**Background**

A naval systems integrator is equipping one navy's minehunting craft. It needs a mid-size autonomous underwater vehicle that searches the seabed with side-looking sonar and comes back to the ship without a swimmer or a boat. The integrator supplies the sonar, the ship's crane and the recovery line.

**Goals**

- Run 24 hours at 3 knots on a mean load of 440 W at 48 V, and reach 6 knots.
- Work down to 300 m.
- Carry on each side a sonar receiver 1,148 mm long, 183 mm high and 30 mm deep, looking 5° below level. Its face is cast to the hull's curve.
- Take hold of a hanging line anywhere within a width of 280 mm. Be towed by it with 2 kN, level or led up at 30°, and survive a snatch of three times that.
- Come to the surface by itself if power fails or water leaks in.
- Have its energy store exchanged on deck by two people with a hoist within an hour, without baring cells or electronics to spray.

**Constraints**

- Mass: 370 kg in air.
- Length: at most 4.7 m. The complete vehicle passes endways through an opening 800 mm square.
- Lifting: at two points, on 25 mm shackle pins, full of water, with threefold safety.
- Environment: seawater at 0 °C, and up to 70 °C on deck in the sun.
- Magnetism: as low as practicable, with the signature measured on each finished vehicle.
- Volume: 12 a year.
- Cost: at most €150,000 to build, without sonar, navigation set and battery.
- Maker: a machining and sheet shop. Its lathe can't swing work much over 300 mm in diameter, and it does no fibre laminating.

## Design

**Energy, depth and the line**

Twenty-four hours at 440 W take 10.6 kWh. At 300 m the sea presses with 30 bar. I estimate 280 N of drag at 6 knots. The hardest load on the nose is the line: 2 kN, perhaps all on one side of the catcher, and 6 kN in a snatch.

**A wet hull round two dry housings**

A hull sealed from end to end would displace about 600 litres, so it would have to weigh some 615 kg to dive. I let the hull flood and keep only batteries and electronics dry. The vehicle then displaces 418 litres. That still asks for 418.4 × 1.025 = 429 kg, so the mass target can't be held with this content.

Two housings, each 1 m long, lie in line. One long housing would save two caps, but every battery change would open the electronics. Here the forward housing holds the energy and leaves through the nose ring, still sealed. The price is that the electronics can only follow it out the same way.

The diameter builds up from inside. Battery modules of 310 mm go into a 360 mm tube. The array carriers stand 197 mm off the axis and are 6 mm thick, which leaves the next 29.5 mm for the receivers. That gives a 465 mm body.

**Holding out 30 bar**

Titanium housings would resist the sea better, but the cost aim rules them out. I take 360 × 10 mm aluminium tube, hard anodised. The mean hoop stress is 3 × 180 / 10 = 54 MPa, and 72 MPa where the seal bores thin the wall to 7.5 mm. A coupling in the middle of each housing halves the free length, which about doubles the pressure at which the tube buckles.

The lathe can't swing these tubes, so the mill bores them and the seal bores are ground. Each joint has two O-rings. The caps are milled with 30 mm floors, which see about 96 MPa before the ports raise it.

Three 3.7 kWh modules give 11.1 kWh; two would give only 7.4. They come out on one cap with their switch. The electronics ride on two trays, joined by blind-mate connectors as the housing closes.

**Frame and skins**

Five 20 mm rings, four extruded stringers and the two array carriers form the frame. Rings cut by laser from plate need no pattern or mould, which suits twelve vehicles a year.

Laminated skins would be stiffer, but the shop doesn't laminate. The skins are 5 mm ASA sheet, rolled or formed hot. ASA grows 0.066 mm per metre and degree more than the frame. From 20 to 70 °C, a screw 1.2 m from the fixed station moves 1.2 × 0.066 × 50 = 4 mm. So each body skin, nose shell and tail shell is fixed at one station and slides under shoulder screws elsewhere, with 4 mm each way in the long skins and 1.5 mm in the nose shells.

Blocks of 250 kg/m³ foam take up part of the wet space. Three lead weights on the keel trim the vehicle.

**Catching and holding the line**

A fixed hook would need the line brought to it. Two titanium jaws open to about 320 mm between their tips and close into a bail. With the whole tow on one jaw, its links carry 2,000 × 89.5 / 50 = 3.6 kN. An actuator that held this directly would need nine times the 400 N of the one I use. Instead the toggle links stand 2 mm past centre when shut. The pull then presses the rod onto its stop with 3,600 × 2 / 46 = 156 N.

A line led up at 30° lifts the tip with 1 kN, 577 mm ahead of the heels. Shared by two 30 × 25 mm beams alone, that gives 92 MPa, and a snatch would yield them. A brace above each beam makes a triangle 109 mm high. The heel screw of a beam then takes 2.6 kN from the couple and 0.9 kN of direct pull, about 3.5 kN.

**Four fins in an X**

Upright and level fins of this span would measure 944 mm across and miss the opening. At 45° they need 682 mm when straight, and about 720 mm at 25° of deflection.

Bringing a fin back from 25° at 6 knots takes an estimated 24 N m, plus 7 N m for its bushes. The servo gives 18 N m, too little directly. Through 2:1 gears it gives 34 N m after losses, 60 N m at peak, at 30°/s. A lug stops the fin at 30°, and the servo's brake holds it without power.

The tooth force is 34 / 0.030 = 1,133 N on a 16 mm face. Phosphor bronze would be non-magnetic, but its flanks would be overloaded. I accept case-hardened steel, demagnetised before fitting. The shafts are 20 mm titanium in acetal bushes.

**Propeller drive in oil**

In a dry motor housing the sea would push on a 22 mm shaft seal with 3 × 380 = 1,140 N. I fill the motor and fin core with oil, held 0.5 bar above the sea by a compensator, so that push falls to 19 N.

A frameless motor drives the shaft directly: 16 N m at 900 rpm is 1.5 kW. Six knots should take 14 N m at 720 rpm. Two angular-contact bearings, 25 × 52 × 15 mm, take the thrust. The 400 mm propeller has three separately cast 316 blades pinned and bonded into a turned hub, so one damaged blade can be replaced.

**Coming up without power**

A 9.5 kg steel plate lies flush in the belly on a fail-safe release. In water it is worth about 8 kg. It lies ahead of the centre of gravity, so the nose turns up when it goes.

**Bought units and cables**

The integrator supplies the sonar. Navigation, servos, motor parts, actuator, release and connectors are bought. The wet cables to the nose run through 46 × 22 mm slots in the rings. The battery and charging cables, 16 and 12 mm thick, lie in notches in the rings' rims. The nose sensors unplug, and an 8 mm hose joins the compensator to the fin core.

**Building it and changing the battery**

Frame and navigation unit come first. The electronics housing, tail, nose ring, lifting eyes, energy housing and nose follow. Arrays, the remaining foam, skins, fins and propeller come last.

A battery change takes 22 screws: 10 for the upper nose shell, 4 for the lower one, 4 heel bolts, 2 latch screws and 2 steady screws, which are only slackened. Six of the upper shell's are shoulder screws, which are renewed once their locking patches no longer drag. The rest of the nose lifts off in one piece, and the housing slides out along acetal runners.

**Check against the brief**

- Endurance: to be tested. New cells give 11.1 / 0.44 = 25 hours, which leaves little for ageing and for seawater at 0 °C. If these take more than 5%, modules of higher capacity are needed.
- Six knots: to be tested; the drag is an estimate. So are the 31 N m at a fin, close under its rated 34; if they prove higher, the controller must limit the fins' angle at that speed.
- 300 m: to be tested. Caps and tubes get a 45 bar proof test.
- Sonar receivers: met in length, height and angle. 1,148 × 183 mm go into an opening of 1,152 × 185 mm, and they look 5° down. Flush: missed. At 30 mm deep they stand 0.5 mm proud of the hull, so the carriers must move in by that much.
- Catching the line: the width is met, with about 320 mm between the open tips against 280 mm. Closing on a moving line is to be tested.
- Tow and snatch: to be tested, also with all the load on one jaw.
- Surfacing: to be tested. The dropped weight and 2.5 kg of spare buoyancy make up for about 10 litres of water. A fully flooded housing would sink the vehicle, and a plate to prevent that would add far more mass. Is it enough for you that it survives a leak of 10 litres?
- Battery change in an hour: to be tested. No sealed joint is opened.
- Mass: missed. It is about 426 kg against 370 kg. To reach that it must displace 418 − 370 / 1.025 = 57 litres less, with less equipment. Can your deck gear take 426 kg, and your crane the 615 kg or so that it weighs full of water, or what may be left out?
- Length: met, 4,250 mm, and about 4,290 mm while the jaws swing, of the 4,700 mm allowed.
- Opening: met, about 720 mm with the fins deflected, for 800 mm.
- Lifting: missed, until the eyes' screws and rings are shown to hold 10.5 kN an eye, which is then tested on the first frame. Full of water, the aft one bears 56% of about 615 kg, and threefold that is 3 × 615 × 9.81 × 0.56 = 10.1 kN. The eye's hole takes the 25 mm pin, and the mean stress beside it is about 21 MPa. The one M10 screw that holds each eye sees more, 10,500 / (2 × 58) = 91 MPa in shear, and it bends the rings it passes through. Loaded evenly along its length, it would itself bend with 5,250 × (12.4 + 0.2 + 10) = 119,000 N mm, or about 1,200 MPa, far more than a stainless screw bears. The load gathers beside the gaps and bends it less. How much less, or what thicker screw the rings have room for, has to be worked out, and so has the bending of the rings.
- Temperature: to be tested. The slots just cover the growth of the body skins and tail shells from 0 to 70 °C. The nose shells are fixed at the nose ring alone. Over the 390 mm between their end screws they grow 0.39 × 0.066 × 50 = 1.3 mm more than the frame, and their slots leave 1.5 mm each way. Lithium-ion cells are mostly rated to 60 °C, so the battery modules have to be chosen for 70 °C.
- Magnetism: to be tested, by measuring each finished vehicle. The steel fin gears and the motor are the weak spots.
- Cost: not costed. Aluminium housings, laser-cut rings and formed sheet skins serve it.
- Volume and maker: nothing is laminated, and the 360 mm tubes and caps are milled. Whether the shop has the hours for twelve vehicles a year has to be worked out.

The model that follows still holds each lifting eye by that one M10 screw. It can't be released for building until the array carriers are moved in by 0.5 mm, the eyes' screws and rings are worked out for 10.5 kN, the cost is added up and you have answered on mass and leaks.

design.py (build123d, millimetres) builds the pieces and their assembly, and ends with product, the parts list, where each made piece names the folder of its shop programs. Its other words: bodies: what moves as one, the first standing still; joins: how the copies of a body hold; joints: a tree, each at 0 in the pose drawn; holds_by: the pair that keeps a setting, or hand, or load; loops: pins that close a linkage; couples: gears, screws, belts and cables; cables: drawn only; order: each copy with the way it comes from, and how far; show: about six seconds of the product at work; comes_out: pulls right out; yearly: how many are made in a year; spec: the ratings, loads, sizes and flows of such a product; drives: what moves each axis; balances: it walks, flies, swims or balances. Part 1 of 5:

FILE: design.py
"""A flooded skin on a frame of rings and stringers carries two pressure housings, the sonar arrays, a nose module
with recovery pincers, and an oil-filled tail module with four fin drives and the propeller motor.
Stations (x) run aft from the tip of the pincers. Angles about the hull run from starboard (+y) over the top."""

import math
from contextlib import contextmanager
from typing import NamedTuple

from build123d import *


# ---------------------------------------------------------------- hull
R = 232.5
WALL = 5
INNER = R - WALL
SEAM = 0.25  # each side of a skin joint
# ASA grows 0.066 mm a metre and degree more than the frame. One station of screws fixes each skin and shell; elsewhere it slides under
# shoulder screws, in slots, and its free ends have room, from the sea at 0 C to 70 C in the sun
SKIN_SLIDE, BELLY_SLIDE, TAIL_SLIDE, NOSE_SLIDE = 4, 2, 2.5, 1.5
SLIDE_HEAD, SLIDE_SHOULDER, SLIDE_THREAD = (11, 2.7), 7, 7  # DIN 923 M5
SKIN_SHOULDER, RIB_SHOULDER, SLIDE_PLAY = 2.5, 6, 0.2  # lengths of the shoulder, and the play round it and under the head
AXIS_Z = 341
NOSE_TIP, NOSE_END = 40, 560
BODY_START, BODY_MID, BODY_END = 635, 1850, 3065
BODY_LENGTH = BODY_END - BODY_START
KNEE_X, KNEE_R, TAPER, CONE_TAPER = 3370, 600, 13, 17
FIN_X, HUB_X, TAIL_TIP = 3740, 4051, 4250

# ---------------------------------------------------------------- frame
RING_T, RING_BORE, RING_PITCH = 20, 366, 583  # the bore clears an extruded housing by 3 mm all round
RING_X = (BODY_START + RING_T / 2, BODY_MID - RING_PITCH, BODY_MID, BODY_MID + RING_PITCH, BODY_END - RING_T / 2)
JOINT_R, JOINT_ANGLES = 199, (19, 50, 68, -29, -58, -73)
MOUNT_R, MOUNT_ANGLES = 160, (50, -58)
DUCT_R, DUCT_ANGLE, DUCT = 200, -39, (46, 22)  # a 21 mm plug passes beside two cables
POWER_NOTCH, POWER_ANGLE = 18, -58  # the battery's and the charger's cables are laid into the rings' rims, under the belly panels
POWER_R = INNER - POWER_NOTCH / 2
LUG_W = 32
FLANK_TILT, FLANK_HALF = -5, 33
UPPER_STRIP, LOWER_STRIP = FLANK_TILT + FLANK_HALF, FLANK_TILT - FLANK_HALF
STRIP_HALF, SKIN_EDGE = 2.2, 2.3  # degrees; the strip between two skins is the stringer's rib
STRINGER_T, STRINGER_LIP, STRINGER_SHELF = 8, 6.5, 15.5  # lip and shelf in degrees
STRINGER_R = INNER - STRINGER_T
RING_SCREW_ANGLE = 10
SKIN_ROW, SKIN_ROW_X = 7.5, (-1080, -830, 830, 1080)
SEAM_ROW, SEAM_EDGE = 13.5, 19
TOP_ROW_X, STRIP_ROW, STRIP_ROW_X = (-1180, -880, 880, 1180), 4.9, (-600, -300, 0, 300, 600)
BELLY_END_ANGLE = -66
RUNNER_W, RUNNER_L, RUNNER_LEAD, RUNNER_SCREW, RUNNER_PLAY = 16, 550, 3, 40, 0.1
STEADY_ANGLE, STEADY_L, STEADY_KEYHOLE = 59, 25, 10  # stainless set screws hold the housings down on the runners
STEADY_PAD = (8, 2)  # the pad in their tips spares the housings' anodising
CARRIER_Y, CARRIER_T, CARRIER_W, CARRIER_SCREW = 197, 6, 190, 65
CARRIER_OUT = CARRIER_Y + CARRIER_T
CARRIER_WINDOWS = ((850, 180), (1050, 180), (1700, 200), (2040, 260), (2290, 180), (2790, 140))  # station, length
CARRIER_WINDOW_W = 100
DECK_Z, DECK_T, DECK_W, DECK_SCREW, DECK_SLOT_X = 205, 6, 100, 32, 1715
KEEL_W, KEEL_EAR, KEEL_ANODES = 80, (80, 30), (700, 2390)  # an ear's distance from the release, and its length
TRIM, TRIM_SCREW, TRIM_STEP, TRIM_ROWS, TRIM_X = (180, 70, 20), 60, 30, ((760, 1210), (1900, 2320)), (1030, 1990, 2200)  # one step of a weight trims half a degree
DROP_X, DROP_L, DROP_T, DROP_HALF, DROP_PLAY = 1560, 460, 15, 22, 3  # its half width in degrees
RELEASE_LINK, LINK_ENGAGED, RELEASE_TRAVEL = 16, 15, 30
RIB_T, RIB_W, RIB_SCREW, RIB_WELL = 25, 184, 72, 15
RIB_BOLTS = ((704, (-RIB_SCREW, RIB_SCREW)), (1178, (0,)), (2680, (0,)), (3020, (-RIB_SCREW, RIB_SCREW)))
LATCH_T, LATCH_W, LATCH_SPACER = 6, 20, (8.4, 20, RING_T)

# ---------------------------------------------------------------- what stands on the skin
EYE_Z, EYE_R, EYE_HOLE, EYE_T, EYE_BASE = 265, 35, 45, 20, 90  # the hole takes a 25 mm shackle pin
EYE_FOOT, EYE_BOLT_Z, EYE_BRIDGE = 182.5, 194, 212
FAIRING_X, FAIRING_Z, FAIRING_SIZE, FAIRING_WALL = 1045, 180, (355, 136, 149), 3
FAIRING_LIP = (338, 139)  # the formed shell keeps a narrow lip
ANTENNA_X, STROBE_X, STROBE_D, KEY_X, KEY_D, STUD_PLAY = 1030, 1310, 24, 1490, 22, 2.5
ANTENNA_WELL = (790, 1335, 14)  # from, to, half angle
VENT_X, VENT_ANGLE, VENT = 2304, 33, (52, 10)
RECEIVER_X, PROJECTOR_X = (1450, 2602), (1325, 1428)
ARRAY_HALF, PROJECTOR_LOW, ARRAY_PLAY, ARRAY_END_PLAY = 24, -4.5, 1, 2  # degrees about the flank's middle; mm
RECEIVER_BOLTS, PROJECTOR_BOLTS, ARRAY_FLOOR = ((-540, -70), (-540, 70), (0, -70), (0, 70), (540, -70), (540, 70)), (0, 70), 6
ARRAY_WELL, ARRAY_SLIDE = 11, 1  # a receiver's middle bolts place it; those at its ends stand in slots, with that much more room each way
RECEIVER_LEAD_X, PROJECTOR_LEAD, PROJECTOR_SLOT, PROJECTOR_PLUG = 1700, 48, (72, 26), (17, 20)
DRAIN_D, DRAIN_ANGLE, DRAINS = 16, -77, (-200, 100)
JOINT_DRAIN = (18, 44)  # the notch in the belly at the tail's joint: half its length and half its width
NOSE_DRAIN_X, AIR_VENT, SPINE_VENT_X = 595, 4, 3515  # air leaves the fairing and the spine at their tops
DVL_X, DVL_D, DVL_L, DVL_WELL = 2955, 114, 151, 120
MODEM_X, MODEM_NECK, GUARD_T, GUARD_SIZE, GUARD_SCREW_R = 3175, 64, 4, (116, 92), 25
HOOP_D, HOOP_R, HOOP_RISE = 6, 36, (24, 31)
HATCH_T, HATCH_END = 2, 3558
HATCHES = {"upper": (3078, 94, (3100, 3410, 3530)), "lower": (3322, 72, (3340, 3378, 3530))}  # start, width, screws
HATCH_OPENINGS = ((3300, 164, 190, 46), (3446, -161, 100, 26))  # station, height, length, width
STORE, STORE_FLANGE, STORE_SCREW, STORE_PLAY = (80, 32, 38), (128, 6), 54, 0.2
ANODE_DRAIN, ANODE_DRAIN_ANGLES = 14, (-57, -80)
PAD_SCREWS_X, PAD_ANGLE, PAD_END, PAD_SEAT = (3135, 3235), -45, 20, 6
SPINE_ROWS = ((3440, 26, 233), (3500, 38, 232), (3570, 45, 228), (3650, 48, 219), (3740, 48, 200), (3843, 46, 168),
              (3920, 41, 138), (3990, 32, 101), (4030, 20, 77))  # station, half width, top
SPINE_WALL, SPINE_SCREWS = 3, (FIN_X, 3868)

# ---------------------------------------------------------------- nose
RIM_Z, SLOT, FORK_T = 23, 25, 10
RECESS, CHEEK_NOSE = (186, 578), 392
UPPER_WINDOW = (46, ((0, 200), (160, 200), (186, 60, 300)), 22)  # height of its edge, half of its ends in plan (x, y, radius), corner radius
CHIN_WINDOW = (78, ((128, 240), (495, 240)), 26)
GLUE_LINE = 0.1
CHIN_ROW_Z, CHIN_ROW_X, CHIN_END_ROWS = -62, (150, 215, 280, 345, 410, 475), ((112, (-48, -76)), (513, (-23, -42, -61, -80)))  # station, angles
BROW_SCREWS = ((192, 27), (205, 69))  # station, angle
WINDOW_FRAME_T, CHIN_FRAME, CHIN_OPENING, BROW_FRAME = 10, (98, 527, -49), (136, 487, -86), (160, 218, 52)  # from, to, height
RAIL_END, RAIL_T = 572, 8
RAIL_RUN = ((16, 0), (1050, 15), (10, 0), (500, 15), (32, 0))  # forward from its end: (length, 0) or (radius, angle)
RAIL_WIDTHS = ((0, 30), (222, 36), (240, 42), (382, 42), (392, 24))  # along it from its end
RAIL_SCREWS = (50, 180, 340)
CHEEK_WEB, CHEEK_WING, CHEEK_WING_L, CHEEK_H, CHEEK_SCREW_X, CHEEK_SCREW_Z = 10, 18, 40, 48, (235, 400, 545), 36
BEAM_W, BEAM_NOSE, FORK_BOLTS = 30, 405, (378, 298)
BRACE_Y, BRACE_T, BRACE_Z, BRACE_PAD, BRACE_FOOT, BRACE_SCREWS_X = 171, 20, 109, (30, 26), (308, 346, 368, 18), (317, 334)
HEEL_T, HEEL_R, HEEL_ANGLES, HEEL_PILOT = 20, 200, (8, 43), 14
HEEL_CORNERS = ((178, -16, 6), (217, -16, 6), (217, 46, 40), (186, 122, 20), (147, 155, 12), (128, 132, 12), (164, 76, 40))
FORK_HORN, FORK_BAY, TONGUE = 278, (200, 105), (470, 76)
SONAR_X, SOUNDER_X, CTD_X = 148, 380, 185
CTD_INLET_X, CTD_INLET, CTD_SNOUT = 51, 12, (8, 12, 61)  # the sea is rammed through the nose into the probe's intake
NOSE_RING_SCREWS, TAIL_RING_SCREWS = (42, 78, -20, -66), (68, 20, -24, -66)
JAW_R, JAW_W, JAW_T, JAW_EDGE, JAW_GAP = 118, 18, 20, 6, 0.4
JAW_BOSS, JAW_BOSS_ANGLE, JAW_FLARE, JAW_LAP = 28, 96, 12, 12  # the inner edge leans in by 12 degrees, so the jaw widens to its root
PIVOT = (JAW_R + (JAW_R - JAW_BOSS) * math.cos(math.radians(JAW_BOSS_ANGLE)), (JAW_R - JAW_BOSS) * math.sin(math.radians(JAW_BOSS_ANGLE)))
JAW_TAIL, TAIL_R, TAIL_T, TAIL_STEP, TAIL_SWEEP = 50, 13, 10, 30, 70  # outside that radius the tail is thinned for the links
LINK, LINK_T, LINK_W, LINK_PLAY, STROKE, PAST_CENTRE = 46, 5, 20, 0.2, 88, 2  # the stroke opens each jaw by 79 degrees
TAIL_PIN = (PIVOT[0] + JAW_TAIL, PIVOT[1])
TOGGLE_X, CROSS_Y = TAIL_PIN[0] + PAST_CENTRE, TAIL_PIN[1] - math.sqrt(LINK ** 2 - PAST_CENTRE ** 2)
CROSSHEAD_L, CROSSHEAD_BOSS = 24, 18
ACTUATOR_X, ACTUATOR, ACTUATOR_LUGS, ROD_D = 240, (200, 60, 52), ((22, 178), 38), 16
ROD_OUT = ACTUATOR_X - TOGGLE_X - CROSSHEAD_L / 2
GUIDE_X, GUIDE, GUIDE_PLAY, GUIDE_SCREW = 118, (120, 16, 6), 0.2, 44
PIN_D, PIN_L, PIN_PRESS, PIN_PLAY = 10, 22, 0.02, 0.1  # ISO 2338 m6
JAW_FLANGE, JAW_FLOAT = 44, 0.1
SHAFT_D, BUSH_OD, BUSH_L, BUSH_FLANGE, BUSH_FLANGE_T = 20, 24, 9.5, 28, 2
BUSH_PRESS, BUSH_BORE, JOURNAL = 0.08, SHAFT_D + 0.15, SHAFT_D - 0.05  # pressing closes the bore by as much

# ---------------------------------------------------------------- pressure housings
TUBE_D, TUBE_WALL, TUBE_L = 360, 10, 480  # at 300 m: 56 MPa round the tube, and a fifth of its buckling pressure
SEAL_BORE, MOUTH_BORE, MOUTH_L, MOUTH_LEAD, SPIGOT_L, SPIGOT_PLAY = 345, 348, 15, 15, 46, 0.2  # 2.5 mm a side is bored away; lead-in in degrees
BIG_CORD, BIG_ROOT, BIG_GROOVE, BIG_GROOVES = 5.33, 336.4, 7.2, (22, 33)  # for AS568-382 O-rings, stretched 2% and squeezed 18%
LOCK_Z, LOCK_ANGLES = 10, range(30, 360, 60)
CAP_FLANGE, CAP_FLOOR, CAP_POCKET, CAP_LEAD, CAP_ANODE = 12, 30, 304, 3, (150, 90)  # the floor stays under yield at its ports in a proof test of 45 bar
COUPLING_BAND, COUPLING_BORE, COUPLING_LEAD = 16, 320, 8
HOUSING_L = 2 * (CAP_FLANGE + TUBE_L) + COUPLING_BAND
ENERGY_X, ELECTRONICS_X = BODY_START, BODY_MID - RING_T / 2
PORT_R, PORT_D, PORT_PITCH, PLUG_L = 112, 16, 1.5, 56  # M16 x 1.5 bulkhead connectors
POWER_PORT_D, POWER_BODY, POWER_SLEEVE, POWER_PLUG_L, ELBOW = 20, 32, 36, 85, (68, 40)  # M20 x 1.5 for 30 A and more; an elbow's height and reach
PORT_THREADS = {"Connector": PORT_D, "Vacuum plug": PORT_D, "Relief valve": PORT_D, "Hose union": PORT_D, "Power connector": POWER_PORT_D, "Elbow connector": POWER_PORT_D}
RELEASE_PORT = (138, 270)
BATTERY_PORTS = {"Elbow connector": ((PORT_R, 0), (PORT_R, 180))}
VALVE_PORTS = {"Vacuum plug": ((PORT_R, 0),), "Relief valve": ((PORT_R, 180),)}
FRONT_PORTS = {"Connector": (*[(PORT_R, a) for a in (15, 45, 105, 135, 165, 195, 225, 255, 285, 345)], RELEASE_PORT), "Power connector": ((PORT_R, 75),)}
AFT_PORTS = {"Connector": [(PORT_R, a) for a in (15, 45, 165, 345)], "Power connector": ((PORT_R, 135),), "Vacuum plug": ((PORT_R, 195),), "Relief valve": ((PORT_R, 75),)}
MODULES, MODULE_D, MODULE_L, MODULE_DUCT, TIE_R, TIE_ANGLES = 3, 310, 150, 50, 95, (90, 210, 330)
ROD_L, ROD_ENGAGED, STACK_SPACER = 540, 12, (8.4, 20, 56)
DISC_D, DISC_T, DISC_WINDOW, DISC_WINDOW_ANGLES, DISC_UNIT_Z, FUSE_BLOCK_Z = MODULE_D, 6, 60, (30, 150, 270), 56, -58
SKID_ANGLES, SKID_W, SKID_L, SKID_LAND, SKID_RISE, SKID_PLAY = (90, 235, 305), 25, 22, 5, 11, 0.2
SKID_FOOT, SKID_FOOT_T, SKID_SCREW = (122, 141), 6, (131, 6.5)  # radii; a screw's radius, and its distance from the middle
PROBE, CAP_PROBE_R, DISC_PROBE_R = (24, 12, 8), 162, 147
RACK_PIN, RACK_PIN_L, RACK_PIN_X = 8, 16, 26
TRAY_T, TRAY_W, TRAY_L, TRAY_Z, TRAY_TOP, TRAY_SCREW = 4, 180, 440, -28, 14, 60
TRAY_LIP, TRAY_CORNER = 22, 10
TRAY_SLOTS, TRAY_LUGS, FAN_X = (115, 275), (45, 70), 368
BOARD, BOARD_T, BOARD_HOLES, SPACER_L = (130, 110), 1.6, (59, 49), 10
POWER_TERMINALS = {"supply": (-46, 0), "drives": (46, 33), "amplifier": (46, 11), "converter": (46, -11), "switch": (46, -33)}
FUSE_X, FUSE_PEG, FUSE_Y = 16, 2.4, {"drives": (29, 41), "amplifier": (11,), "converter": (-11,), "switch": (-33,)}
SAFETY_TERMINALS = {"supply": (-46, 25), "key": (-46, 0), "aft leak": (-46, -25), "fore leak": (-30, -40), "computer": (46, 20), "coil": (46, -20), "release": (20, -40)}
SHELF_Z, SHELF_T, SHELF_L, SHELF_RISE, SHELF_BEND, SHELF_SCREW, DVL_SCREW_R = -80, 6, 156, 62, 10, (45, 18), 42
SHELF_DUCT_Y, SHELF_DUCT_D = 135, 16

# ---------------------------------------------------------------- tail frame and fin core
STRUT, STRUT_R, STRUT_L = 25, 160, 485
STRUT_X, STRUT_Y = BODY_END + RING_T, STRUT_R * math.sqrt(0.5)
TAIL_DECK_X, TAIL_DECK_L, TAIL_DECK_SCREWS = 3125, 330, (20, 310)
STORE_X, COMPENSATOR_X, SIDE_ROW = 3300, 3280, 85
TAIL_DECK_Z = STRUT_Y + STRUT / 2
BULKHEAD_X, BULKHEAD_T, BULKHEAD_BORE, BULKHEAD_SCREW_R, EAR_R = STRUT_X + STRUT_L, 12, 184, 104, 17
LID_X, LID_FLANGE, LID_FLOOR, LID_PORT_R = BULKHEAD_X + BULKHEAD_T, 12, 28, 72
CORE_D, CORE_WALL, CORE_X, CORE_END = 260, 20, LID_X + LID_FLANGE, 3825
CORE_MOUTH, CORE_SEAL, CORE_MOUTH_L, CORE_SPIGOT, CORE_POCKET = 224, 222, 16, 30, 182
CORE_CORD, CORE_ROOT, CORE_GROOVE, CORE_GROOVE_Z, CORE_LOCK_Z = 3.5, 216.4, 4.8, 20, 9
CORE_LOCK_ANGLES = range(0, 360, 60)
FIN_ANGLES, FIN_RANGE, FIN_STOP = (45, 135, 225, 315), 25, 30
SEAT_R, GLAND_D, GLAND_IN, GLAND_OUT, GLAND_FLANGE, GLAND_FLANGE_T, GLAND_NOSE, GLAND_SCREW_R = 125, 44, 24, 15, 66, 7, 34, 27.5
CORD, GROOVE, GROOVE_DEPTH = 2.5, 3.4, 2
GLAND_SEAL_Z, SHAFT_SEALS_Z = -9, (-11, -2.4)
STOP_R, STOP_W, STOP_HALF, STOP_H, STOP_SLOT, STOP_DEPTH = 18, 6, 15, 7, 6.5, 6  # the lug's half length in degrees
GEAR_MODULE, GEAR_TEETH, PINION_TEETH, BACKLASH = 1.5, 40, 20, 0.1
GEAR_W, GEAR_HUB, GEAR_HUB_L, PINION_W, PINION_SQUARE = 16, 32, 12, 18, 10
GEAR_CASE, GEAR_HRC, PINION_HRC = 0.3, 58, 60  # both are case-hardened; the gear's hub stays soft round its pin
GEAR_FILLET = 0.5  # in all their inside corners, against cracks in the quench
GEAR_STOCK = 0.08  # ground off their seats afterwards
END_PLAY = 0.3
SQUARE_PLAY = 0.12  # across the flats of a servo's square in its pinion; a screw clamps the pinion on the shoulder
GEAR_R = SEAT_R - GLAND_IN - BUSH_FLANGE_T - END_PLAY - GEAR_W
GEAR_CENTRES = GEAR_MODULE * (GEAR_TEETH + PINION_TEETH) / 2
SERVO, SERVO_AFT, SERVO_FOOT, SERVO_PILOT, SERVO_SHOULDER = (98, 48, 54), 22, 12, (20, 3), 56.5
SERVO_FEET = ((-68, 17), (-58, -17), (5, 17), (15, -17))  # staggered, so that the holes in two faces of the core miss each other
SERVO_CORE, SERVO_CORE_L, SERVO_FLANGE, SERVO_FLANGE_T, SERVO_FLANGE_R, SERVO_BOLT_R = 50, 116, 88, 13, 11, 48
SERVO_SEAT, SERVO_SEAT_PLAY = 6, 0.06
SERVO_CORE_X = LID_X + LID_FLOOR - SERVO_SEAT
SHAFT_FOOT, SHAFT_TOP, SHAFT_COLLAR, COLLAR_SPAN = 69, 353, 23, (SEAT_R + GLAND_OUT + BUSH_FLANGE_T + END_PLAY, 161)
CROSS_PIN, DRIVE_PIN, DRIVE_PIN_L, DRIVE_PIN_R = 5, 8, 45, 215

# ---------------------------------------------------------------- fins, cone and propeller
# 6 knots take about 280 N of thrust, which the blades give at 720 rpm and 14 N m. A fin's shaft lies behind its centre of pressure:
# from 25 degrees at that speed it takes 24 N m, and 7 for its bushes, to bring it back, and without power its servo's brake holds it.
FIN_RATED, FIN_PEAK = 34, 60  # N m, after the gears
FIN_ROOT_LE, FIN_ROOT_TE, FIN_TIP_LE, FIN_TIP_R = (-175, 208), (87, 146), -45, 468  # aft of the shaft, radius
FIN_THICKNESS, FIN_EDGE, TIP_CAP_T, TIP_HOLE = 0.15, 1.6, 4, 13  # NACA 0015 with a blunt trailing edge
BAND_HALF, BAND_SEAT, BAND_BORE, BAND_FOOT, BAND_SCREW_X, BAND_SCREWS = 13, 38, 144, 26, -28, (68, -70)
CONE_T, CONE_END, CONE_HOLE, CONE_CORNER, CONE_SCREW_HOLE = 3, HUB_X - 2, 40, 6, 6.5
CONE_SCREWS = ((3868, 58), (3988, 45))
CONE_VENT_X, CONE_VENT_W = (3766, 3808), 10
CONE_DRAIN_X, CONE_DRAIN = (3786, 3886, 3970), 8  # below and, under the spine, above: the sea floods the cone, cools the motor and runs out again
MOTOR_X, MOTOR_L, MOTOR_D, STATOR_D, MOTOR_SPIGOT, MOTOR_FLOOR, MOTOR_TIE_R, MOTOR_DUCT_R = 3878, 102, 160, 130, 11, 22, 72.5, 52
BELL_X, BELL_FLANGE, BELL_NOSE, SEAL_CAP_D, SEAL_SCREW_R = MOTOR_X + MOTOR_L, 16, 62, 88, 38
FRONT_BEARING, THRUST_BEARING = (20, 42, 12), (25, 52, 15)  # 6004 and 7205
THRUST_X, THRUST_SHIM = BELL_X - 6, (42, 52, 0.5)  # DIN 988
NUT_X, NUT_L = THRUST_X + 2 * THRUST_BEARING[2], 9
ROTOR_X, STATOR_X, ROTOR, STATOR = 3895, 3890, (22, 77, 67), (78.5, 78)  # bore, outside, length; bore, length
SEAL_LAND, SEAL_SEAT, SEAL_SEAT_L, BELLOWS_L, SEAL_CAP_END, SEAL_CAP_FLANGE, SEAL_BOSS = 22, 37, 7.5, 21.5, 4044, 12, 56
SEAL_SEAT_X = NUT_X + NUT_L + BELLOWS_L  # the nut holds the bellows at its working length
PROP_SEAT, KEY, KEY_L, KEY_SINK, SHAFT_END = 20, 6, 28, 3.5, 4146  # key to DIN 6885
HUB_L, BLADE_X, BLADE_PITCH, BLADE_START = 39, 4069, 280, 102
BLADE_SHANK, BLADE_FOOT, BLADE_PIN_R, BLADE_PIN_L = 20, 30, 42, 35
BLADE_ROWS = ((64, 20, 20), (74, 27, 16), (92, 42, 11), (120, 48, 7.5), (155, 44, 5.5), (185, 32, 4), (200, 14, 2.6))  # radius, chord, thickness
SPINNER_X, SPINNER_ROOM, SPINNER_TIP = HUB_X + HUB_L, (44, 24), 6
PROP_NUT = (16, 24, 14.8, 19.6)  # ISO 7040 M16: thread, width across its flats, height of the hexagon and of the collar
SPINNER_SCREW_Z, SPINNER_SCREW_L = 10, 25  # an M6 set screw in a well, which bears on a flat of that nut

# ---------------------------------------------------------------- buoyancy
# It displaces 418.4 l (housings 203.6, foam 109.5, wet parts and the tail's 7.4 l of oil 105.3), or 428.9 kg of seawater, and with its oil, its
# cables and foam of 0.25 kg/l it weighs 426.4 kg: 2.5 kg or 0.6% light. Both centres lie at x = 1994, that of gravity 21 mm under that of
# buoyancy, so it floats level. The drop weight gives 8 kg more of lift, and so do the three trim weights, which come off in brackish water.
# The blocks end 55 mm or more short of the latches' and the module joints' screws, for a key and the screw's length.
FOAM_R, FOAM_LOW, FOAM_DECK = (RING_BORE / 2, 226), 23, 76
SHOULDER_FOAMS = {"Shoulder foam": (690, 1250), "Short shoulder foam": (1281, 1770)}  # from, to
RIDGE_FOAMS, RIDGE_FOAM_W = {"Ridge foam": SHOULDER_FOAMS["Shoulder foam"], "Short ridge foam": (1281, 1666)}, 86
BACK_FOAMS = {"Back foam": (1864, 2419), "Short back foam": (2447, 2835)}
BAY_FOAM_X, BAY_FOAM = (2862, 3000), (INNER, (-135, 99), (135, R))  # radius, and two corners of what is kept of that circle
NOSE_FOAM_X, NOSE_FOAM = (345, 550), (203, (44, SLOT / 2), (BRACE_Y - BRACE_T / 2, R))
BROW_FOAM_X, BROW_FOAM = (240, NOSE_FOAM_X[0]), (175, (NOSE_FOAM[1][0], 26), (140, R))
CHIN_FOAM_X, CHIN_FOAM = (NOSE_FOAM_X[0], 520), (194, (77, -138), (185, -SLOT / 2))  # it lies above the echosounder's face
SKIN_FOAM_X, SKIN_FOAM = (720, 1162), (INNER, (CARRIER_OUT + 1, -RIB_W / 2), (R, RIB_W / 2))
BELLY_FOAM_L, BELLY_FOAM_X, BELLY_FOAM = 555, {"Fore": 692, "Mid": 1864}, (FOAM_R[0], INNER, -74, -61)  # radii and angles
FOAM_GROOVE = (8, 2)  # for the tips of the ribs' screws
FLANK_FOAM_LOW, FLANK_FOAMS = -34, {"Flank foam": (555, (680, 1864)), "Short flank foam": (425, (2447,))}  # length, stations
TAIL_FOAM_X, TAIL_FOAM_R, TAIL_FOAM_SLOT, TAIL_FOAM_EAR, FOAM_PLAY = (3150, 3505), 209, 12, 131, 0.5
CROWN_FOAM_X, CROWN_FOAM_W = (3285, TAIL_FOAM_X[1]), 108

# ---------------------------------------------------------------- bought units
# length, width, height, where one of its two lugs lies, and its cable gland (y, z) on the +x face
UNITS = {
    "Antenna unit": (320, 70, 30, (168, 0), (21, 9)),
    "Strobe": (36, 30, 36, (26, 0), (-10, 9)),
    "Key switch": (30, 26, 13, (23, 0), (9, 6)),
    "Obstacle sonar": (105, 84, 54, (0, 50), (0, 27)),
    "Echosounder": (130, 104, 120, (0, 60), (0, 60)),
    "CTD probe": (130, 42, 42, (0, 29), (0, 21)),
    "Inertial unit": (140, 124, 135, (0, 70), None),
    "Modem": (80, 80, 88, (0, 48), (0, 20)),
    "Store dock": (140, 50, 54, (78, 0), (-14, 20)),
    "Charge socket": (60, 40, 44, (38, 0), (12, 22)),
    "Pinger": (140, 34, 34, (78, 0), None),
    "Compensator": (280, 88, 88, (0, 52), (0, 44)),
    "Weight release": (120, 70, 22, (68, 0), (20, 11)),
    "Battery switch": (70, 50, 56, (43, 0), None),
    "Contactor": (70, 46, 44, (43, 0), None),
    "Fuse block": (100, 40, 30, (58, 0), None),
    "Rack plug": (76, 64, 23.5, (46, 0), None),
    "Rack socket": (76, 64, 23.5, (46, 0), None),
    "Transmit amplifier": (140, 124, 56, TRAY_LUGS, None),
    "Converter": (120, 124, 30, TRAY_LUGS, None),
    "Sonar processor": (140, 124, 48, TRAY_LUGS, None),
    "Motor driver": (140, 124, 40, TRAY_LUGS, None),
    "Network switch": (110, 124, 26, TRAY_LUGS, None),
    "Computer": (140, 124, 46, TRAY_LUGS, None),
    "Fan": (25, 60, 60, (0, 38), None),
}
LUG_T, NUB, UNIT_PLUG = 4, 6, (17, 30)
PLUGGED = ("Obstacle sonar", "Echosounder", "CTD probe")  # their cables unplug, and stay in the hull when the nose module comes off

# ---------------------------------------------------------------- screws
# Threads, countersinks, the seats under screw heads and those of the anodes are masked from the coats, and the screws in wet aluminium go in
# with conductive zinc paste: each housing, the frame and the tail drive is one conductor with its own anodes, to under 1 ohm.
# Screws in air or oil take threadlocker; the skins' shoulder screws have a locking patch, and take 2.5 N m on their shoulders; the propeller's locknut takes 25 N m.
PITCH = {3: 0.5, 4: 0.7, 5: 0.8, 6: 1, 8: 1.25, 10: 1.5, 16: 2}
CLEAR = {3: 3.4, 4: 4.5, 5: 5.5, 6: 6.6, 8: 9, 10: 11}
SOCKET_HEAD = {3: (5.5, 2.5), 4: (7, 3), 5: (8.5, 4), 6: (10, 5), 8: (13, 6), 10: (16, 8)}  # head, key
SUNK = 0.3  # countersunk heads lie this far under the face
INSERT_L, INSERT_SUNK = 8, 0.2
WASHER, SMALL_WASHER = (6.4, 12, 1.6), (5.3, 10, 1)  # ISO 7089 M6 and M5, under the heads that bear on plastic
LEAD = 0.5  # lead-in chamfers
EDGE_BREAK = 0.3  # cut metal edges that a hand meets are broken by this much, or tumbled; it is not drawn
UP = (Align.CENTER, Align.CENTER, Align.MIN)
DOWN = (Align.CENTER, Align.CENTER, Align.MAX)
FLIP = Rot(0, 180, 0)


# ================================================================ places
def sin(a):
    return math.sin(math.radians(a))


def cos(a):
    return math.cos(math.radians(a))


def tan(a):
    return math.tan(math.radians(a))


def polar(r, angle):
    return r * cos(angle), r * sin(angle)


def both(*angles):
    """Each angle and its mirror image on the port side."""
    return [b for a in angles for b in (a, 180 - a)]


def radial(x, angle, r, lean=0):
    """A place on the hull: z points outward and leans aft by lean, x points aft."""
    return Pos(x, 0, 0) * Rot(angle - 90, 0, 0) * Pos(0, 0, r) * Rot(0, lean, 0)


def axial(x):
    """A cross-section of the hull: x to starboard, y up, z aft."""
    return Pos(x, 0, 0) * Plane.YZ.location


def midway(stations):
    return Pos(sum(stations) / 2, 0, 0)


def on_face(r, angles, z=0):
    return [Pos(*polar(r, a), z) for a in angles]


def on_rim(r, angles, z, lean=0):
    """Places round a ring whose axis is z; their z points outward."""
    return [Rot(0, 0, a) * Pos(r, 0, z) * Rot(0, 90 - lean, 0) for a in angles]


def under(places, depth):
    return [p * Pos(0, 0, -depth) for p in places]


def turned(places):
    return [p * FLIP for p in places]


def within(frames, places):
    return [f * p for f in frames for p in places]


def seen_from(frame, places):
    return [frame.inverse() * p for p in places]


def nose_radius(x):
    return R * math.sqrt(1 - (max(NOSE_END - x, 0) / (NOSE_END - NOSE_TIP)) ** 2)


def on_nose(x, z, side):
    r = nose_radius(x)
    slope = (R / (NOSE_END - NOSE_TIP)) ** 2 * max(NOSE_END - x, 0) / r
    return radial(x, both(math.degrees(math.asin(z / r)))[side < 0], r, -math.degrees(math.atan(slope)))


def tail_lean(x):
    return CONE_TAPER if x > FIN_X else min(math.degrees(math.asin(min(max(x - KNEE_X, 0) / KNEE_R, 1))), TAPER)


def tail_radius(x):
    if x > FIN_X:
        return tail_radius(FIN_X) - (x - FIN_X) * tan(CONE_TAPER)
    lean = tail_lean(x)
    return R - KNEE_R * (1 - cos(lean)) - (x - KNEE_X - KNEE_R * sin(lean)) * tan(lean)


def cone_inside(x):
    return tail_radius(x) - CONE_T / cos(CONE_TAPER)


def on_tail(x, angle):
    return radial(x, angle, tail_radius(x), tail_lean(x))


def on_rail(s, inset=0):
    """The point in plan, and the heading, s forward of the starboard rail's end and inset behind its inner face."""
    x, y, heading = RAIL_END, INNER, 0
    for size, angle in (*RAIL_RUN, (math.inf, 0)):
        run = min(s, size * math.radians(angle) if angle else size)
        if angle:
            after = heading + math.degrees(run / size)
            x, y, heading = x - size * (sin(after) - sin(heading)), y - size * (cos(heading) - cos(after)), after
        else:
            x, y = x - run * cos(heading), y - run * sin(heading)
        s -= run
    return x + inset * sin(heading), y - inset * cos(heading), heading


def rail_face(s, inset):
    x, y, heading = on_rail(s, inset)
    return Pos(x, y, 0) * Rot(0, 0, heading) * Rot(-90, 0, 0)


RAIL_BREAKS = [sum(size * math.radians(a) if a else size for size, a in RAIL_RUN[:k]) for k in range(len(RAIL_RUN) + 1)]


# ================================================================ holes
class Bore(NamedTuple):
    """A hole, from its mouth at `at` down that place's z."""
    at: Location
    d: float
    depth: float
    tap: float = 0
    thread: float = 0
    sink: float = 0
    reamed: bool = False
    flat: bool = False


def drilled(places, d, depth, **kind):
    return [Bore(p, d, depth, **kind) for p in places]


def clear(places, m, wall):
    return drilled(places, CLEAR[m], wall + 1)


def sunk(places, m, wall):
    """For ISO 10642 heads."""
    return drilled(places, CLEAR[m], wall + 1, sink=2.24 * m + 2 * SUNK)


def tapped(places, m, engaged):
    thread = engaged + 2 * PITCH[m]
    return drilled(places, round(m - PITCH[m] + 0.01, 1), thread + 2 * PITCH[m], tap=m, thread=thread)


def for_inserts(places, m, length):
    return drilled(places, m + 1, length + 2)


def cutter(d, depth, tap, thread, sink):
    mouth = [(sink / 2 + 1, 1), (d / 2, (d - sink) / 2)] if sink else [(tap / 2, 1), (tap / 2, -thread), (d / 2, -thread)] if tap else [(d / 2, 3)]
    with BuildPart() as tool:
        revolve(Plane.XZ * outline((0, mouth[0][1]), *mouth, (d / 2, -depth), (0, -depth)), Axis.Z)
    return tool.part


def drill(holes):
    """Cuts the holes in the piece that is being built."""
    add([h.at * cutter(*h[1:6]) for h in holes], mode=Mode.SUBTRACT)


def slide_slots(shoulder):
    """For a shoulder screw: the width and the floor, above its seat, of its head's well and of its way through."""
    return (SLIDE_HEAD[0] + 2 * SLIDE_PLAY, shoulder - SLIDE_PLAY), (SLIDE_SHOULDER + 2 * SLIDE_PLAY, -1)


def slot(places, slide):
    """Cuts stepped slots in a skin, which slides under its shoulder screws so far each way along x."""
    with BuildPart() as tool:
        for width, floor in slide_slots(SKIN_SHOULDER):
            with BuildSketch(Plane.XY.offset(1)):
                SlotCenterToCenter(2 * slide, width)
            extrude(amount=floor - WALL - 1)
    add([p * tool.part for p in places], mode=Mode.SUBTRACT)


# ================================================================ sketches and bodies
def outline(*corners):
    """A polygon; a corner's third number rounds it."""
    points = [c[:2] for c in corners]
    if sum(a[0] * b[1] - b[0] * a[1] for a, b in zip(points, points[1:] + points[:1])) < 0:
        points.reverse()
    with BuildSketch() as sketch:
        Polygon(*points, align=None)
        for x, y, *radius in corners:
            if radius:
                fillet(sketch.vertices().sort_by_distance((x, y, 0))[0], radius[0])
    return sketch.sketch


def mirrored(half):
    return outline(*half, *[(x, -y, *r) for x, y, *r in reversed(half)])


def sector(inner, outer, start, end):
    with BuildSketch() as sketch:
        with BuildLine():
            CenterArc((0, 0), outer, start, end - start)
            CenterArc((0, 0), inner, start, end - start)
            for a in (start, end):
                Line(polar(inner, a), polar(outer, a))
        make_face()
    return sketch.sketch


def spun(*steps):
    """A turned body about z, from the corners (diameter, z) of its section."""
    with BuildPart() as body:
        revolve(Plane.XZ * outline(*[(d / 2, z, *r) for d, z, *r in steps]), Axis.Z)
    return body.part


def along_x(section, start, end):
    with BuildPart() as body:
        extrude(Plane.YZ.offset(start) * section, end - start, dir=(1, 0, 0))
    return body.part


def between(section, start, end):
    """A length of a profile, about its middle."""
    return along_x(section, (start - end) / 2, (end - start) / 2)


def upright(plan, bottom, top):
    with BuildPart() as body:
        extrude(Plane.XY.offset(bottom) * plan, top - bottom, dir=(0, 0, 1))
    return body.part


def groove(d, root, start, width):
    """The four corners of an O-ring groove, in rising z."""
    return [(d, start), (root, start), (root, start + width), (d, start + width)]


def rail_line(start, end, inset):
    """Draws the rail's curve between two stations of it."""
    stations = [start, *[s for s in RAIL_BREAKS if start < s < end], end]
    for a, b in zip(stations, stations[1:]):
        p, m, q = (on_rail(s, inset) for s in (a, (a + b) / 2, b))
        Line(p[:2], q[:2]) if q[2] - p[2] < 1e-6 else ThreePointArc(p[:2], m[:2], q[:2])


def rail_band(start, end, outer, inner, aft=None):
    """The strip in plan between two curves that follow the rail; aft carries it on to that station."""
    with BuildSketch() as sketch:
        with BuildLine():
            for inset in (outer, inner):
                rail_line(start, end, inset)
            Line(on_rail(end, outer)[:2], on_rail(end, inner)[:2])
            ends = [on_rail(start, inset)[:2] for inset in (outer, inner)]
            Polyline(ends[0], *[(aft, y) for _, y in ends if aft], ends[1])
        make_face()
    return sketch.sketch


def nose_curve(inset):
    a = NOSE_END - NOSE_TIP
    normals = [(t, Vector(-R * cos(t), a * sin(t)).normalized()) for t in range(0, 91, 5)]
    return [(NOSE_END - a * cos(t) - inset * n.X, R * sin(t) - inset * n.Y) for t, n in normals]


def nose_body(inset, end=BODY_START - SEAM):
    """The nose, inset under its skin: an ellipse, laid out in arcs."""
    points = nose_curve(inset)
    with BuildPart() as body:
        with BuildSketch():
            with BuildLine():
                for k in range(0, len(points) - 1, 2):
                    ThreePointArc(*points[k:k + 3])
                Polyline(points[-1], (end, R - inset), (end, 0), points[0])
            make_face()
        revolve(axis=Axis.X)
    return body.part


def tail_body(inset, start, end):
    """The tail between two stations, inset under its skin, about the fins' station."""
    stations = [start, *[x for x in (KNEE_X, KNEE_X + KNEE_R * sin(TAPER), FIN_X) if start < x < end], end]

    def point(x):
        return x - FIN_X - inset * sin(tail_lean(x)), tail_radius(x) - inset * cos(tail_lean(x))

    with BuildPart() as body:
        with BuildSketch():
            with BuildLine():
                for a, b in zip(stations, stations[1:]):
                    ThreePointArc(point(a), point((a + b) / 2), point(b)) if a == KNEE_X else Line(point(a), point(b))
                Polyline(point(end), (point(end)[0], 0), (point(start)[0], 0), point(start))
            make_face()
        revolve(axis=Axis.X)
    return body.part


def fairing_body(inset):
    """The dorsal fairing's ellipsoid, about the hull's axis under its middle."""
    a, b, c = (size - inset for size in FAIRING_SIZE)
    with BuildPart() as body:
        with BuildSketch(Plane.XZ):
            Ellipse(a, c)
            split(bisect_by=Plane.XZ)
        revolve(axis=Axis.X)
        scale(by=(1, b / c, 1))
    return body.part.moved(Pos(0, 0, FAIRING_Z))


def aerofoil(lead, trail, thickness=FIN_THICKNESS):
    """A NACA section between two points (x, z), as wide along y."""
    chord = trail[0] - lead[0]

    def point(t, side):
        u = t * t
        half = 5 * thickness * chord * (0.2969 * t - 0.126 * u - 0.3516 * u ** 2 + 0.2843 * u ** 3 - 0.1036 * u ** 4) + u * FIN_EDGE / 2
        return lead[0] + u * chord, side * half, lead[1] + u * (trail[1] - lead[1])

    points = [point(abs(k) / 10, math.copysign(1, k)) for k in range(-10, 11)]
    return Face(Wire([Edge.make_spline(points, parameters=list(range(21))), Edge.make_line(points[-1], points[0])]))


def gear_outline(teeth):
    """20 degree involute teeth, the first on +x."""
    pitch = GEAR_MODULE * teeth / 2
    base, tip, root = pitch * cos(20), pitch + GEAR_MODULE, pitch - 1.25 * GEAR_MODULE

    def half(r):
        roll = math.acos(min(base / r, 1))
        return math.degrees((math.pi * GEAR_MODULE / 2 - BACKLASH) / (2 * pitch) + tan(20) - math.radians(20) - math.tan(roll) + roll)

    with BuildSketch() as sketch:
        with BuildLine():
            for k in range(teeth):
                a, step = 360 * k / teeth, 360 / teeth
                for side in (-1, 1):
                    ThreePointArc(*[polar(r, a + side * half(r)) for r in (root, pitch, tip)])
                Line(polar(tip, a - half(tip)), polar(tip, a + half(tip)))
                Line(polar(root, a + half(root)), polar(root, a + step - half(root)))
        make_face()
        fillet([v for v in sketch.vertices() if math.hypot(v.X, v.Y) < pitch], GEAR_FILLET)
    return sketch.sketch


def lugs(name, z=0):
    x, y = UNITS[name][3]
    return [Pos(x, y, z), Pos(-x, -y, z)]


# ================================================================ frame
FLANKS = both(FLANK_TILT)
CARRIERS = [radial(BODY_MID, a, CARRIER_Y) for a in FLANKS]
CARRIER_RING_SCREWS = [Pos(x - BODY_MID, v, CARRIER_T) for x in RING_X for v in (-CARRIER_SCREW, CARRIER_SCREW)]
JOINT_BOLTS = on_face(JOINT_R, both(*JOINT_ANGLES), RING_T)
STEADY_WELL = INNER - TUBE_D / 2 - STEADY_L
STEADY_SEATS = on_rim(INNER - STEADY_WELL, both(STEADY_ANGLE), RING_T / 2)
RING_EYE_HOLE = clear([Pos(0, EYE_BOLT_Z, RING_T)], 10, RING_T)
FRAME_RING_HOLES = [
    *tapped(JOINT_BOLTS, 8, RING_T), *RING_EYE_HOLE,
    *drilled(under(STEADY_SEATS, -STEADY_WELL), CLEAR[10], STEADY_WELL), *tapped(STEADY_SEATS, 10, STEADY_L - 2),
    *tapped(on_rim(STRINGER_R, both(UPPER_STRIP + RING_SCREW_ANGLE, LOWER_STRIP - RING_SCREW_ANGLE), RING_T / 2), 6, 13),
    *tapped(on_rim(INNER, both(BELLY_END_ANGLE), RING_T / 2), 5, 12),
    *tapped([Rot(0, 0, a) * Pos(CARRIER_Y, v, RING_T / 2) * Rot(0, 90, 0) for a in FLANKS for v in (-CARRIER_SCREW, CARRIER_SCREW)], 6, 15),
    *tapped([Pos(y, DECK_Z, RING_T / 2) * Rot(-90, 0, 0) for y in (-DECK_SCREW, DECK_SCREW)], 6, 14),
    *tapped(on_rim(DECK_Z, [-90], RING_T / 2), 6, 14),
]


def ring_ducts():
    with BuildSketch() as sketch:
        with Locations(*[Rot(0, 0, a) * Pos(DUCT_R, 0) for a in both(DUCT_ANGLE)]):
            SlotOverall(*DUCT, rotation=90)
        with Locations(*[Rot(0, 0, a) * Pos(INNER, 0) for a in both(POWER_ANGLE)]):
            SlotCenterToCenter(POWER_NOTCH, POWER_NOTCH)
    return sketch.sketch


def frame_ring_outline():
    reach = FLANK_HALF + STRINGER_SHELF + 0.1
    with BuildSketch() as sketch:
        Circle(INNER)
        for a in FLANKS:
            add(sector(STRINGER_R, R, a - reach, a + reach), mode=Mode.SUBTRACT)
            with Locations(Rot(0, 0, a) * Pos(CARRIER_Y + 25, 0)):
                Rectangle(50, 2 * math.sqrt(INNER ** 2 - CARRIER_Y ** 2), mode=Mode.SUBTRACT)
        for width, side in ((DECK_W, 1), (KEEL_W, -1)):
            with Locations((0, side * (DECK_Z + 20))):
                Rectangle(width + 1, 40, mode=Mode.SUBTRACT)
        Circle(RING_BORE / 2, mode=Mode.SUBTRACT)
        add(ring_ducts(), mode=Mode.SUBTRACT)
    return sketch.sketch


def make_frame_ring():
    with BuildPart() as ring:
        extrude(frame_ring_outline(), RING_T)
        drill(FRAME_RING_HOLES)
    return ring.part


def module_ring_outline(lug_angles):
    with BuildSketch() as sketch:
        Circle(RING_BORE / 2)
        for a in lug_angles:
            with Locations(Rot(0, 0, a) * Pos(MOUNT_R + 30, 0)):
                SlotCenterToCenter(60, LUG_W, mode=Mode.SUBTRACT)
        if lug_angles:
            fillet([v for v in sketch.vertices() if abs(math.hypot(v.X, v.Y) - RING_BORE / 2) < 0.01 and abs(v.Y) > 1], 8)
        bore = sketch.sketch
        Circle(INNER)
        add(bore, mode=Mode.SUBTRACT)
        with Locations((0, EYE_BRIDGE + 15)):
            Rectangle(EYE_T + 1, 30, mode=Mode.SUBTRACT)
    return sketch.sketch


def module_ring_holes(skin_angles):
    return [*clear(JOINT_BOLTS, 8, RING_T), *RING_EYE_HOLE, *tapped(on_rim(INNER, both(*skin_angles), RING_T / 2), 5, 12)]


BEAM_Y = INNER - CHEEK_WEB - BEAM_W / 2
HEEL_BOLTS = on_face(HEEL_R, both(*HEEL_ANGLES))
STRUT_ENDS = on_face(STRUT_R, FIN_ANGLES)
NOSE_RING_HOLES = [*module_ring_holes(NOSE_RING_SCREWS), *tapped(turned(HEEL_BOLTS), 10, RING_T)]
TAIL_RING_HOLES = [*module_ring_holes(TAIL_RING_SCREWS), *clear(turned(STRUT_ENDS), 10, RING_T)]


def nose_ring_outline():
    with BuildSketch() as sketch:
        add(module_ring_outline(()))
        add(ring_ducts(), mode=Mode.SUBTRACT)
    return sketch.sketch

def make_nose_ring():
    """It stays on the frame, with the lifting eye, when the nose comes off; the energy housing slides through it."""
    with BuildPart() as ring:
        extrude(nose_ring_outline(), RING_T)
        drill(NOSE_RING_HOLES)
    return ring.part


def make_tail_ring():
    with BuildPart() as ring:
        extrude(module_ring_outline(FIN_ANGLES), RING_T)
        drill(TAIL_RING_HOLES)
    return ring.part


SEAM_ROW_X = [x - BODY_MID + side * SEAM_EDGE for x in RING_X[1:4] for side in (-1, 1)]
STRINGER_RING_SCREWS = [radial(x - BODY_MID, 90 + RING_SCREW_ANGLE, INNER) for x in RING_X]
RUNNER_X = [(a + b) / 2 - BODY_MID for a, b in zip(RING_X, RING_X[1:])]
STRINGER_RUNNER_SCREWS = [radial(x + side * RUNNER_SCREW, 90 + RING_SCREW_ANGLE, INNER) for x in RUNNER_X for side in (-1, 1)]
STRINGER_ROWS = ((SKIN_ROW_X, SKIN_ROW), ((*SEAM_ROW_X, *TOP_ROW_X), SEAM_ROW), (STRIP_ROW_X, -STRIP_ROW))
STRINGER_HOLES = [*sunk(STRINGER_RING_SCREWS + STRINGER_RUNNER_SCREWS, 6, STRINGER_T),
                  *tapped([radial(x, 90 + angle, INNER) for row, angle in STRINGER_ROWS for x in row], 5, STRINGER_T)]


def stringer_section():
    with BuildSketch() as sketch:
        add(sector(STRINGER_R, INNER, 90 - STRINGER_LIP, 90 + STRINGER_SHELF))
        add(sector(INNER - 1, R, 90 - STRIP_HALF, 90 + STRIP_HALF))
    return sketch.sketch


def make_stringer():
    """An extrusion: the skins lie on its lip and shelf, and its rib shows between them."""
    with BuildPart() as stringer:
        add(along_x(stringer_section(), -BODY_LENGTH / 2, BODY_LENGTH / 2))
        drill(STRINGER_HOLES)
    return stringer.part


RUNNER_FOOT, RUNNER_FACE = math.sqrt(STRINGER_R ** 2 - (RUNNER_W / 2) ** 2), TUBE_D / 2 + RUNNER_PLAY
RUNNER_HOLES = tapped([Pos(side * RUNNER_SCREW, 0, RUNNER_FOOT) for side in (-1, 1)], 6, 17)


def runner_outline():
    half = RUNNER_L / 2
    end = [(half, RUNNER_FOOT), (half, RUNNER_FACE + RUNNER_LEAD), (half - 6 * RUNNER_LEAD, RUNNER_FACE)]
    return outline(*end, *[(-x, r) for x, r in reversed(end)])


def make_runner():
    """The housings slide in on two rows of these, clear of the rings; they are planed to suit the tubes as delivered."""
    with BuildPart() as runner:
        extrude(Plane.XZ * runner_outline(), RUNNER_W / 2, both=True)
        drill(RUNNER_HOLES)
    return runner.part


RECEIVER_MID, PROJECTOR_MID = sum(RECEIVER_X) / 2, sum(PROJECTOR_X) / 2
CARRIER_HOLES = [
    *sunk(CARRIER_RING_SCREWS, 6, CARRIER_T),
    *tapped([Pos(RECEIVER_MID - BODY_MID + x, v, CARRIER_T) for x, v in RECEIVER_BOLTS], 6, CARRIER_T),
    *tapped([Pos(PROJECTOR_MID - BODY_MID, v, CARRIER_T) for v in (-PROJECTOR_BOLTS[1], *PROJECTOR_BOLTS)], 6, CARRIER_T),
    *tapped([Pos(x - BODY_MID, v, CARRIER_T) for x, row in RIB_BOLTS for v in row], 5, CARRIER_T),
    *clear([Pos(DVL_X - BODY_MID + i * SHELF_SCREW[0], j * SHELF_SCREW[1], CARRIER_T) for i in (-1, 1) for j in (-1, 1)], 6, CARRIER_T),
]


def carrier_outline():
    with BuildSketch() as sketch:
        RectangleRounded(BODY_LENGTH - 1, CARRIER_W, 4)
        for x, length in CARRIER_WINDOWS:
            with Locations((x - BODY_MID, 0)):
                RectangleRounded(length, CARRIER_WINDOW_W, 30, mode=Mode.SUBTRACT)
        with Locations(*[(PROJECTOR_MID - BODY_MID, side * PROJECTOR_LEAD) for side in (-1, 1)]):
            SlotOverall(*PROJECTOR_SLOT, mode=Mode.SUBTRACT)
    return sketch.sketch


def make_array_carrier():
    """Also the frame's side web, from the first ring to the last. A 21 mm plug lies lengthwise in a projector's slot, and has 23 mm to the housing behind it."""
    with BuildPart() as carrier:
        extrude(carrier_outline(), CARRIER_T)
        drill(CARRIER_HOLES)
    return carrier.part


DECK_L = RING_X[2] + RING_T / 2 - BODY_START
DECK_UNITS = {name: Pos(x - BODY_START, 0, DECK_T) for name, x in (("Antenna unit", ANTENNA_X), ("Strobe", STROBE_X), ("Key switch", KEY_X))}
DECK_SCREWS = [Pos(x - BODY_START, y, DECK_T) for x in RING_X[:3] for y in (-DECK_SCREW, DECK_SCREW)]
DECK_HOLES = [*clear(DECK_SCREWS, 6, DECK_T), *tapped([at * p for name, at in DECK_UNITS.items() for p in lugs(name)], 5, DECK_T)]


def top_deck_outline():
    with BuildSketch() as sketch:
        with Locations((DECK_L / 2, 0)):
            RectangleRounded(DECK_L - 1, DECK_W, 4)
        with Locations((RING_T + 13, 0)):
            RectangleRounded(32, EYE_T + 4, 3, mode=Mode.SUBTRACT)
        with Locations((DECK_SLOT_X - BODY_START - 8, 0)):
            RectangleRounded(70, 72, 12, mode=Mode.SUBTRACT)
    return sketch.sketch


def make_top_deck():
    with BuildPart() as deck:
        extrude(top_deck_outline(), DECK_T)
        drill(DECK_HOLES)
    return deck.part


KEEL_END, DROP_R = RING_X[3] + RING_T / 2, R - DROP_T
KEEL_SCREWS = [Pos(x - BODY_MID, 0, DECK_T) for x in RING_X[:4]]
TRIM_SCREWS = [Pos(side * TRIM_SCREW, 0, 0) for side in (-1, 1)]
KEEL_ANODE_SEATS, RELEASE_SEAT = [Pos(x - BODY_MID, 0, 0) * FLIP for x in KEEL_ANODES], Pos(DROP_X - BODY_MID, 0, 0) * Rot(180, 0, 0)
KEEL_HOLES = [*clear(KEEL_SCREWS + [Pos(x - BODY_MID, 0, DECK_T) for first, last in TRIM_ROWS for x in range(first, last + 1, TRIM_STEP)], 6, DECK_T),
              *drilled([RELEASE_SEAT], RELEASE_LINK + 4, DECK_T + 1), *tapped(KEEL_ANODE_SEATS + within([RELEASE_SEAT], lugs("Weight release")), 5, DECK_T)]


def keel_rail_outline():
    """The drop weight is drawn up against the edges of its four ears."""
    with BuildSketch() as sketch:
        with Locations(((BODY_START + KEEL_END) / 2 - BODY_MID, 0)):
            RectangleRounded(KEEL_END - BODY_START - 1, KEEL_W, 4)
        with Locations(*[(DROP_X - BODY_MID + side * KEEL_EAR[0], 0) for side in (-1, 1)]):
            RectangleRounded(KEEL_EAR[1], 2 * math.sqrt(DROP_R ** 2 - (DECK_Z + DECK_T) ** 2), 4)
    return sketch.sketch


def make_keel_rail():
    with BuildPart() as rail:
        extrude(keel_rail_outline(), DECK_T)
        drill(KEEL_HOLES)
    return rail.part


DROP_SPAN, DROP_SCREW = (270 - DROP_HALF, 270 + DROP_HALF), radial(0, 270, R)
DROP_HOLES = sunk([DROP_SCREW], 8, DROP_T)


def make_drop_weight():
    """It lies flush in the belly, ahead of the centre of gravity: without it the vehicle turns nose up and rises."""
    with BuildPart() as weight:
        add(along_x(sector(DROP_R, R, *DROP_SPAN), -DROP_L / 2, DROP_L / 2))
        drill(DROP_HOLES)
    return weight.part


LATCH_SCREWS = [Pos(x, 0, LATCH_T) for x in (0, JOINT_R - MOUNT_R)]


def latch_outline():
    with BuildSketch() as sketch:
        with Locations(((JOINT_R - MOUNT_R) / 2, 0)):
            SlotCenterToCenter(JOINT_R - MOUNT_R, LATCH_W)
        with Locations(*[(p.position.X, 0) for p in LATCH_SCREWS]):
            Circle(CLEAR[8] / 2, mode=Mode.SUBTRACT)
    return sketch.sketch


def make_latch():
    with BuildPart() as latch:
        extrude(latch_outline(), LATCH_T)
    return latch.part


EYE_GAP, EYE_EDGE = RING_T + 0.2, 4
EYE_BOLT = Pos(-EYE_BASE / 2, EYE_BOLT_Z - EYE_Z, EYE_T / 2) * Rot(0, -90, 0)
EYE_HOLES = [*clear([EYE_BOLT], 10, EYE_BASE / 2 - EYE_GAP), *tapped(turned(under([EYE_BOLT], EYE_BASE)), 10, EYE_BASE / 2 - EYE_GAP)]


def eye_outline():
    foot, shoulder, half = EYE_FOOT - EYE_Z, R - EYE_Z, EYE_BASE / 2
    touch = math.degrees(math.atan2(shoulder, half) + math.acos(EYE_R / math.hypot(half, shoulder)))
    x, y = polar(EYE_R, touch)
    with BuildSketch() as sketch:
        with BuildLine():
            ThreePointArc((x, y), (0, EYE_R), (-x, y))
            Polyline((-x, y), (-half, shoulder), (-half, foot), (-EYE_GAP, foot), (-EYE_GAP, EYE_BRIDGE - EYE_Z),
                     (EYE_GAP, EYE_BRIDGE - EYE_Z), (EYE_GAP, foot), (half, foot), (half, shoulder), (x, y))
        make_face()
        Circle(EYE_HOLE / 2, mode=Mode.SUBTRACT)
    return sketch.sketch


def make_lifting_eye():
    """Its fork straddles the two rings of a module joint."""
    with BuildPart() as eye:
        extrude(eye_outline(), EYE_T, dir=(0, 0, 1))
        fillet([e for e in eye.edges().filter_by(GeomType.CIRCLE) if abs(e.radius - EYE_HOLE / 2) < 0.01], EYE_EDGE)
        drill(EYE_HOLES)
    return eye.part


# ================================================================ mid-body skins
TOP_SPAN = (UPPER_STRIP + SKIN_EDGE, 180 - UPPER_STRIP - SKIN_EDGE)
FLANK_SPAN = (LOWER_STRIP + SKIN_EDGE, UPPER_STRIP - SKIN_EDGE)
BELLY_SPAN = (180 - LOWER_STRIP + SKIN_EDGE, 360 + LOWER_STRIP - SKIN_EDGE)
SKIN_END = BODY_LENGTH / 2 - SKIN_SLIDE
BELLY_SEAMS = (BODY_START, *RING_X[1:4], BODY_END)
BELLY_MIDS = [(a + b) / 2 for a, b in zip(BELLY_SEAMS, BELLY_SEAMS[1:])]
END_RINGS = (RING_X[0] - BODY_MID, RING_X[4] - BODY_MID)
TOP_SCREWS = [(x, a) for x in (*SEAM_ROW_X[1::2], *TOP_ROW_X) for a in both(UPPER_STRIP + SEAM_ROW)]  # station, angle
STRIP_SCREWS = [(x, a) for x in STRIP_ROW_X for a in (UPPER_STRIP - STRIP_ROW, LOWER_STRIP + STRIP_ROW)]
KEYHOLES = [(RING_X[1] - BODY_MID, a) for a in both(STEADY_ANGLE)]  # over the energy housing's steady screws
JOINT_WELL = (BODY_END - JOINT_DRAIN[0], BODY_END + JOINT_DRAIN[0], *[270 + side * math.degrees(JOINT_DRAIN[1] / INNER) for side in (-1, 1)])
EYE_ROOM, EYE_ROOM_HALF = EYE_BASE / 2 + 1 + SKIN_SLIDE, math.degrees((EYE_T / 2 + 1) / INNER)
DROP_WELL = (DROP_X - DROP_L / 2 - DROP_PLAY, DROP_X + DROP_L / 2 + DROP_PLAY, *[a + side * math.degrees(DROP_PLAY / R) for a, side in zip(DROP_SPAN, (-1, 1))])


def on_skin(screws):
    return [radial(x, a, R) for x, a in screws]
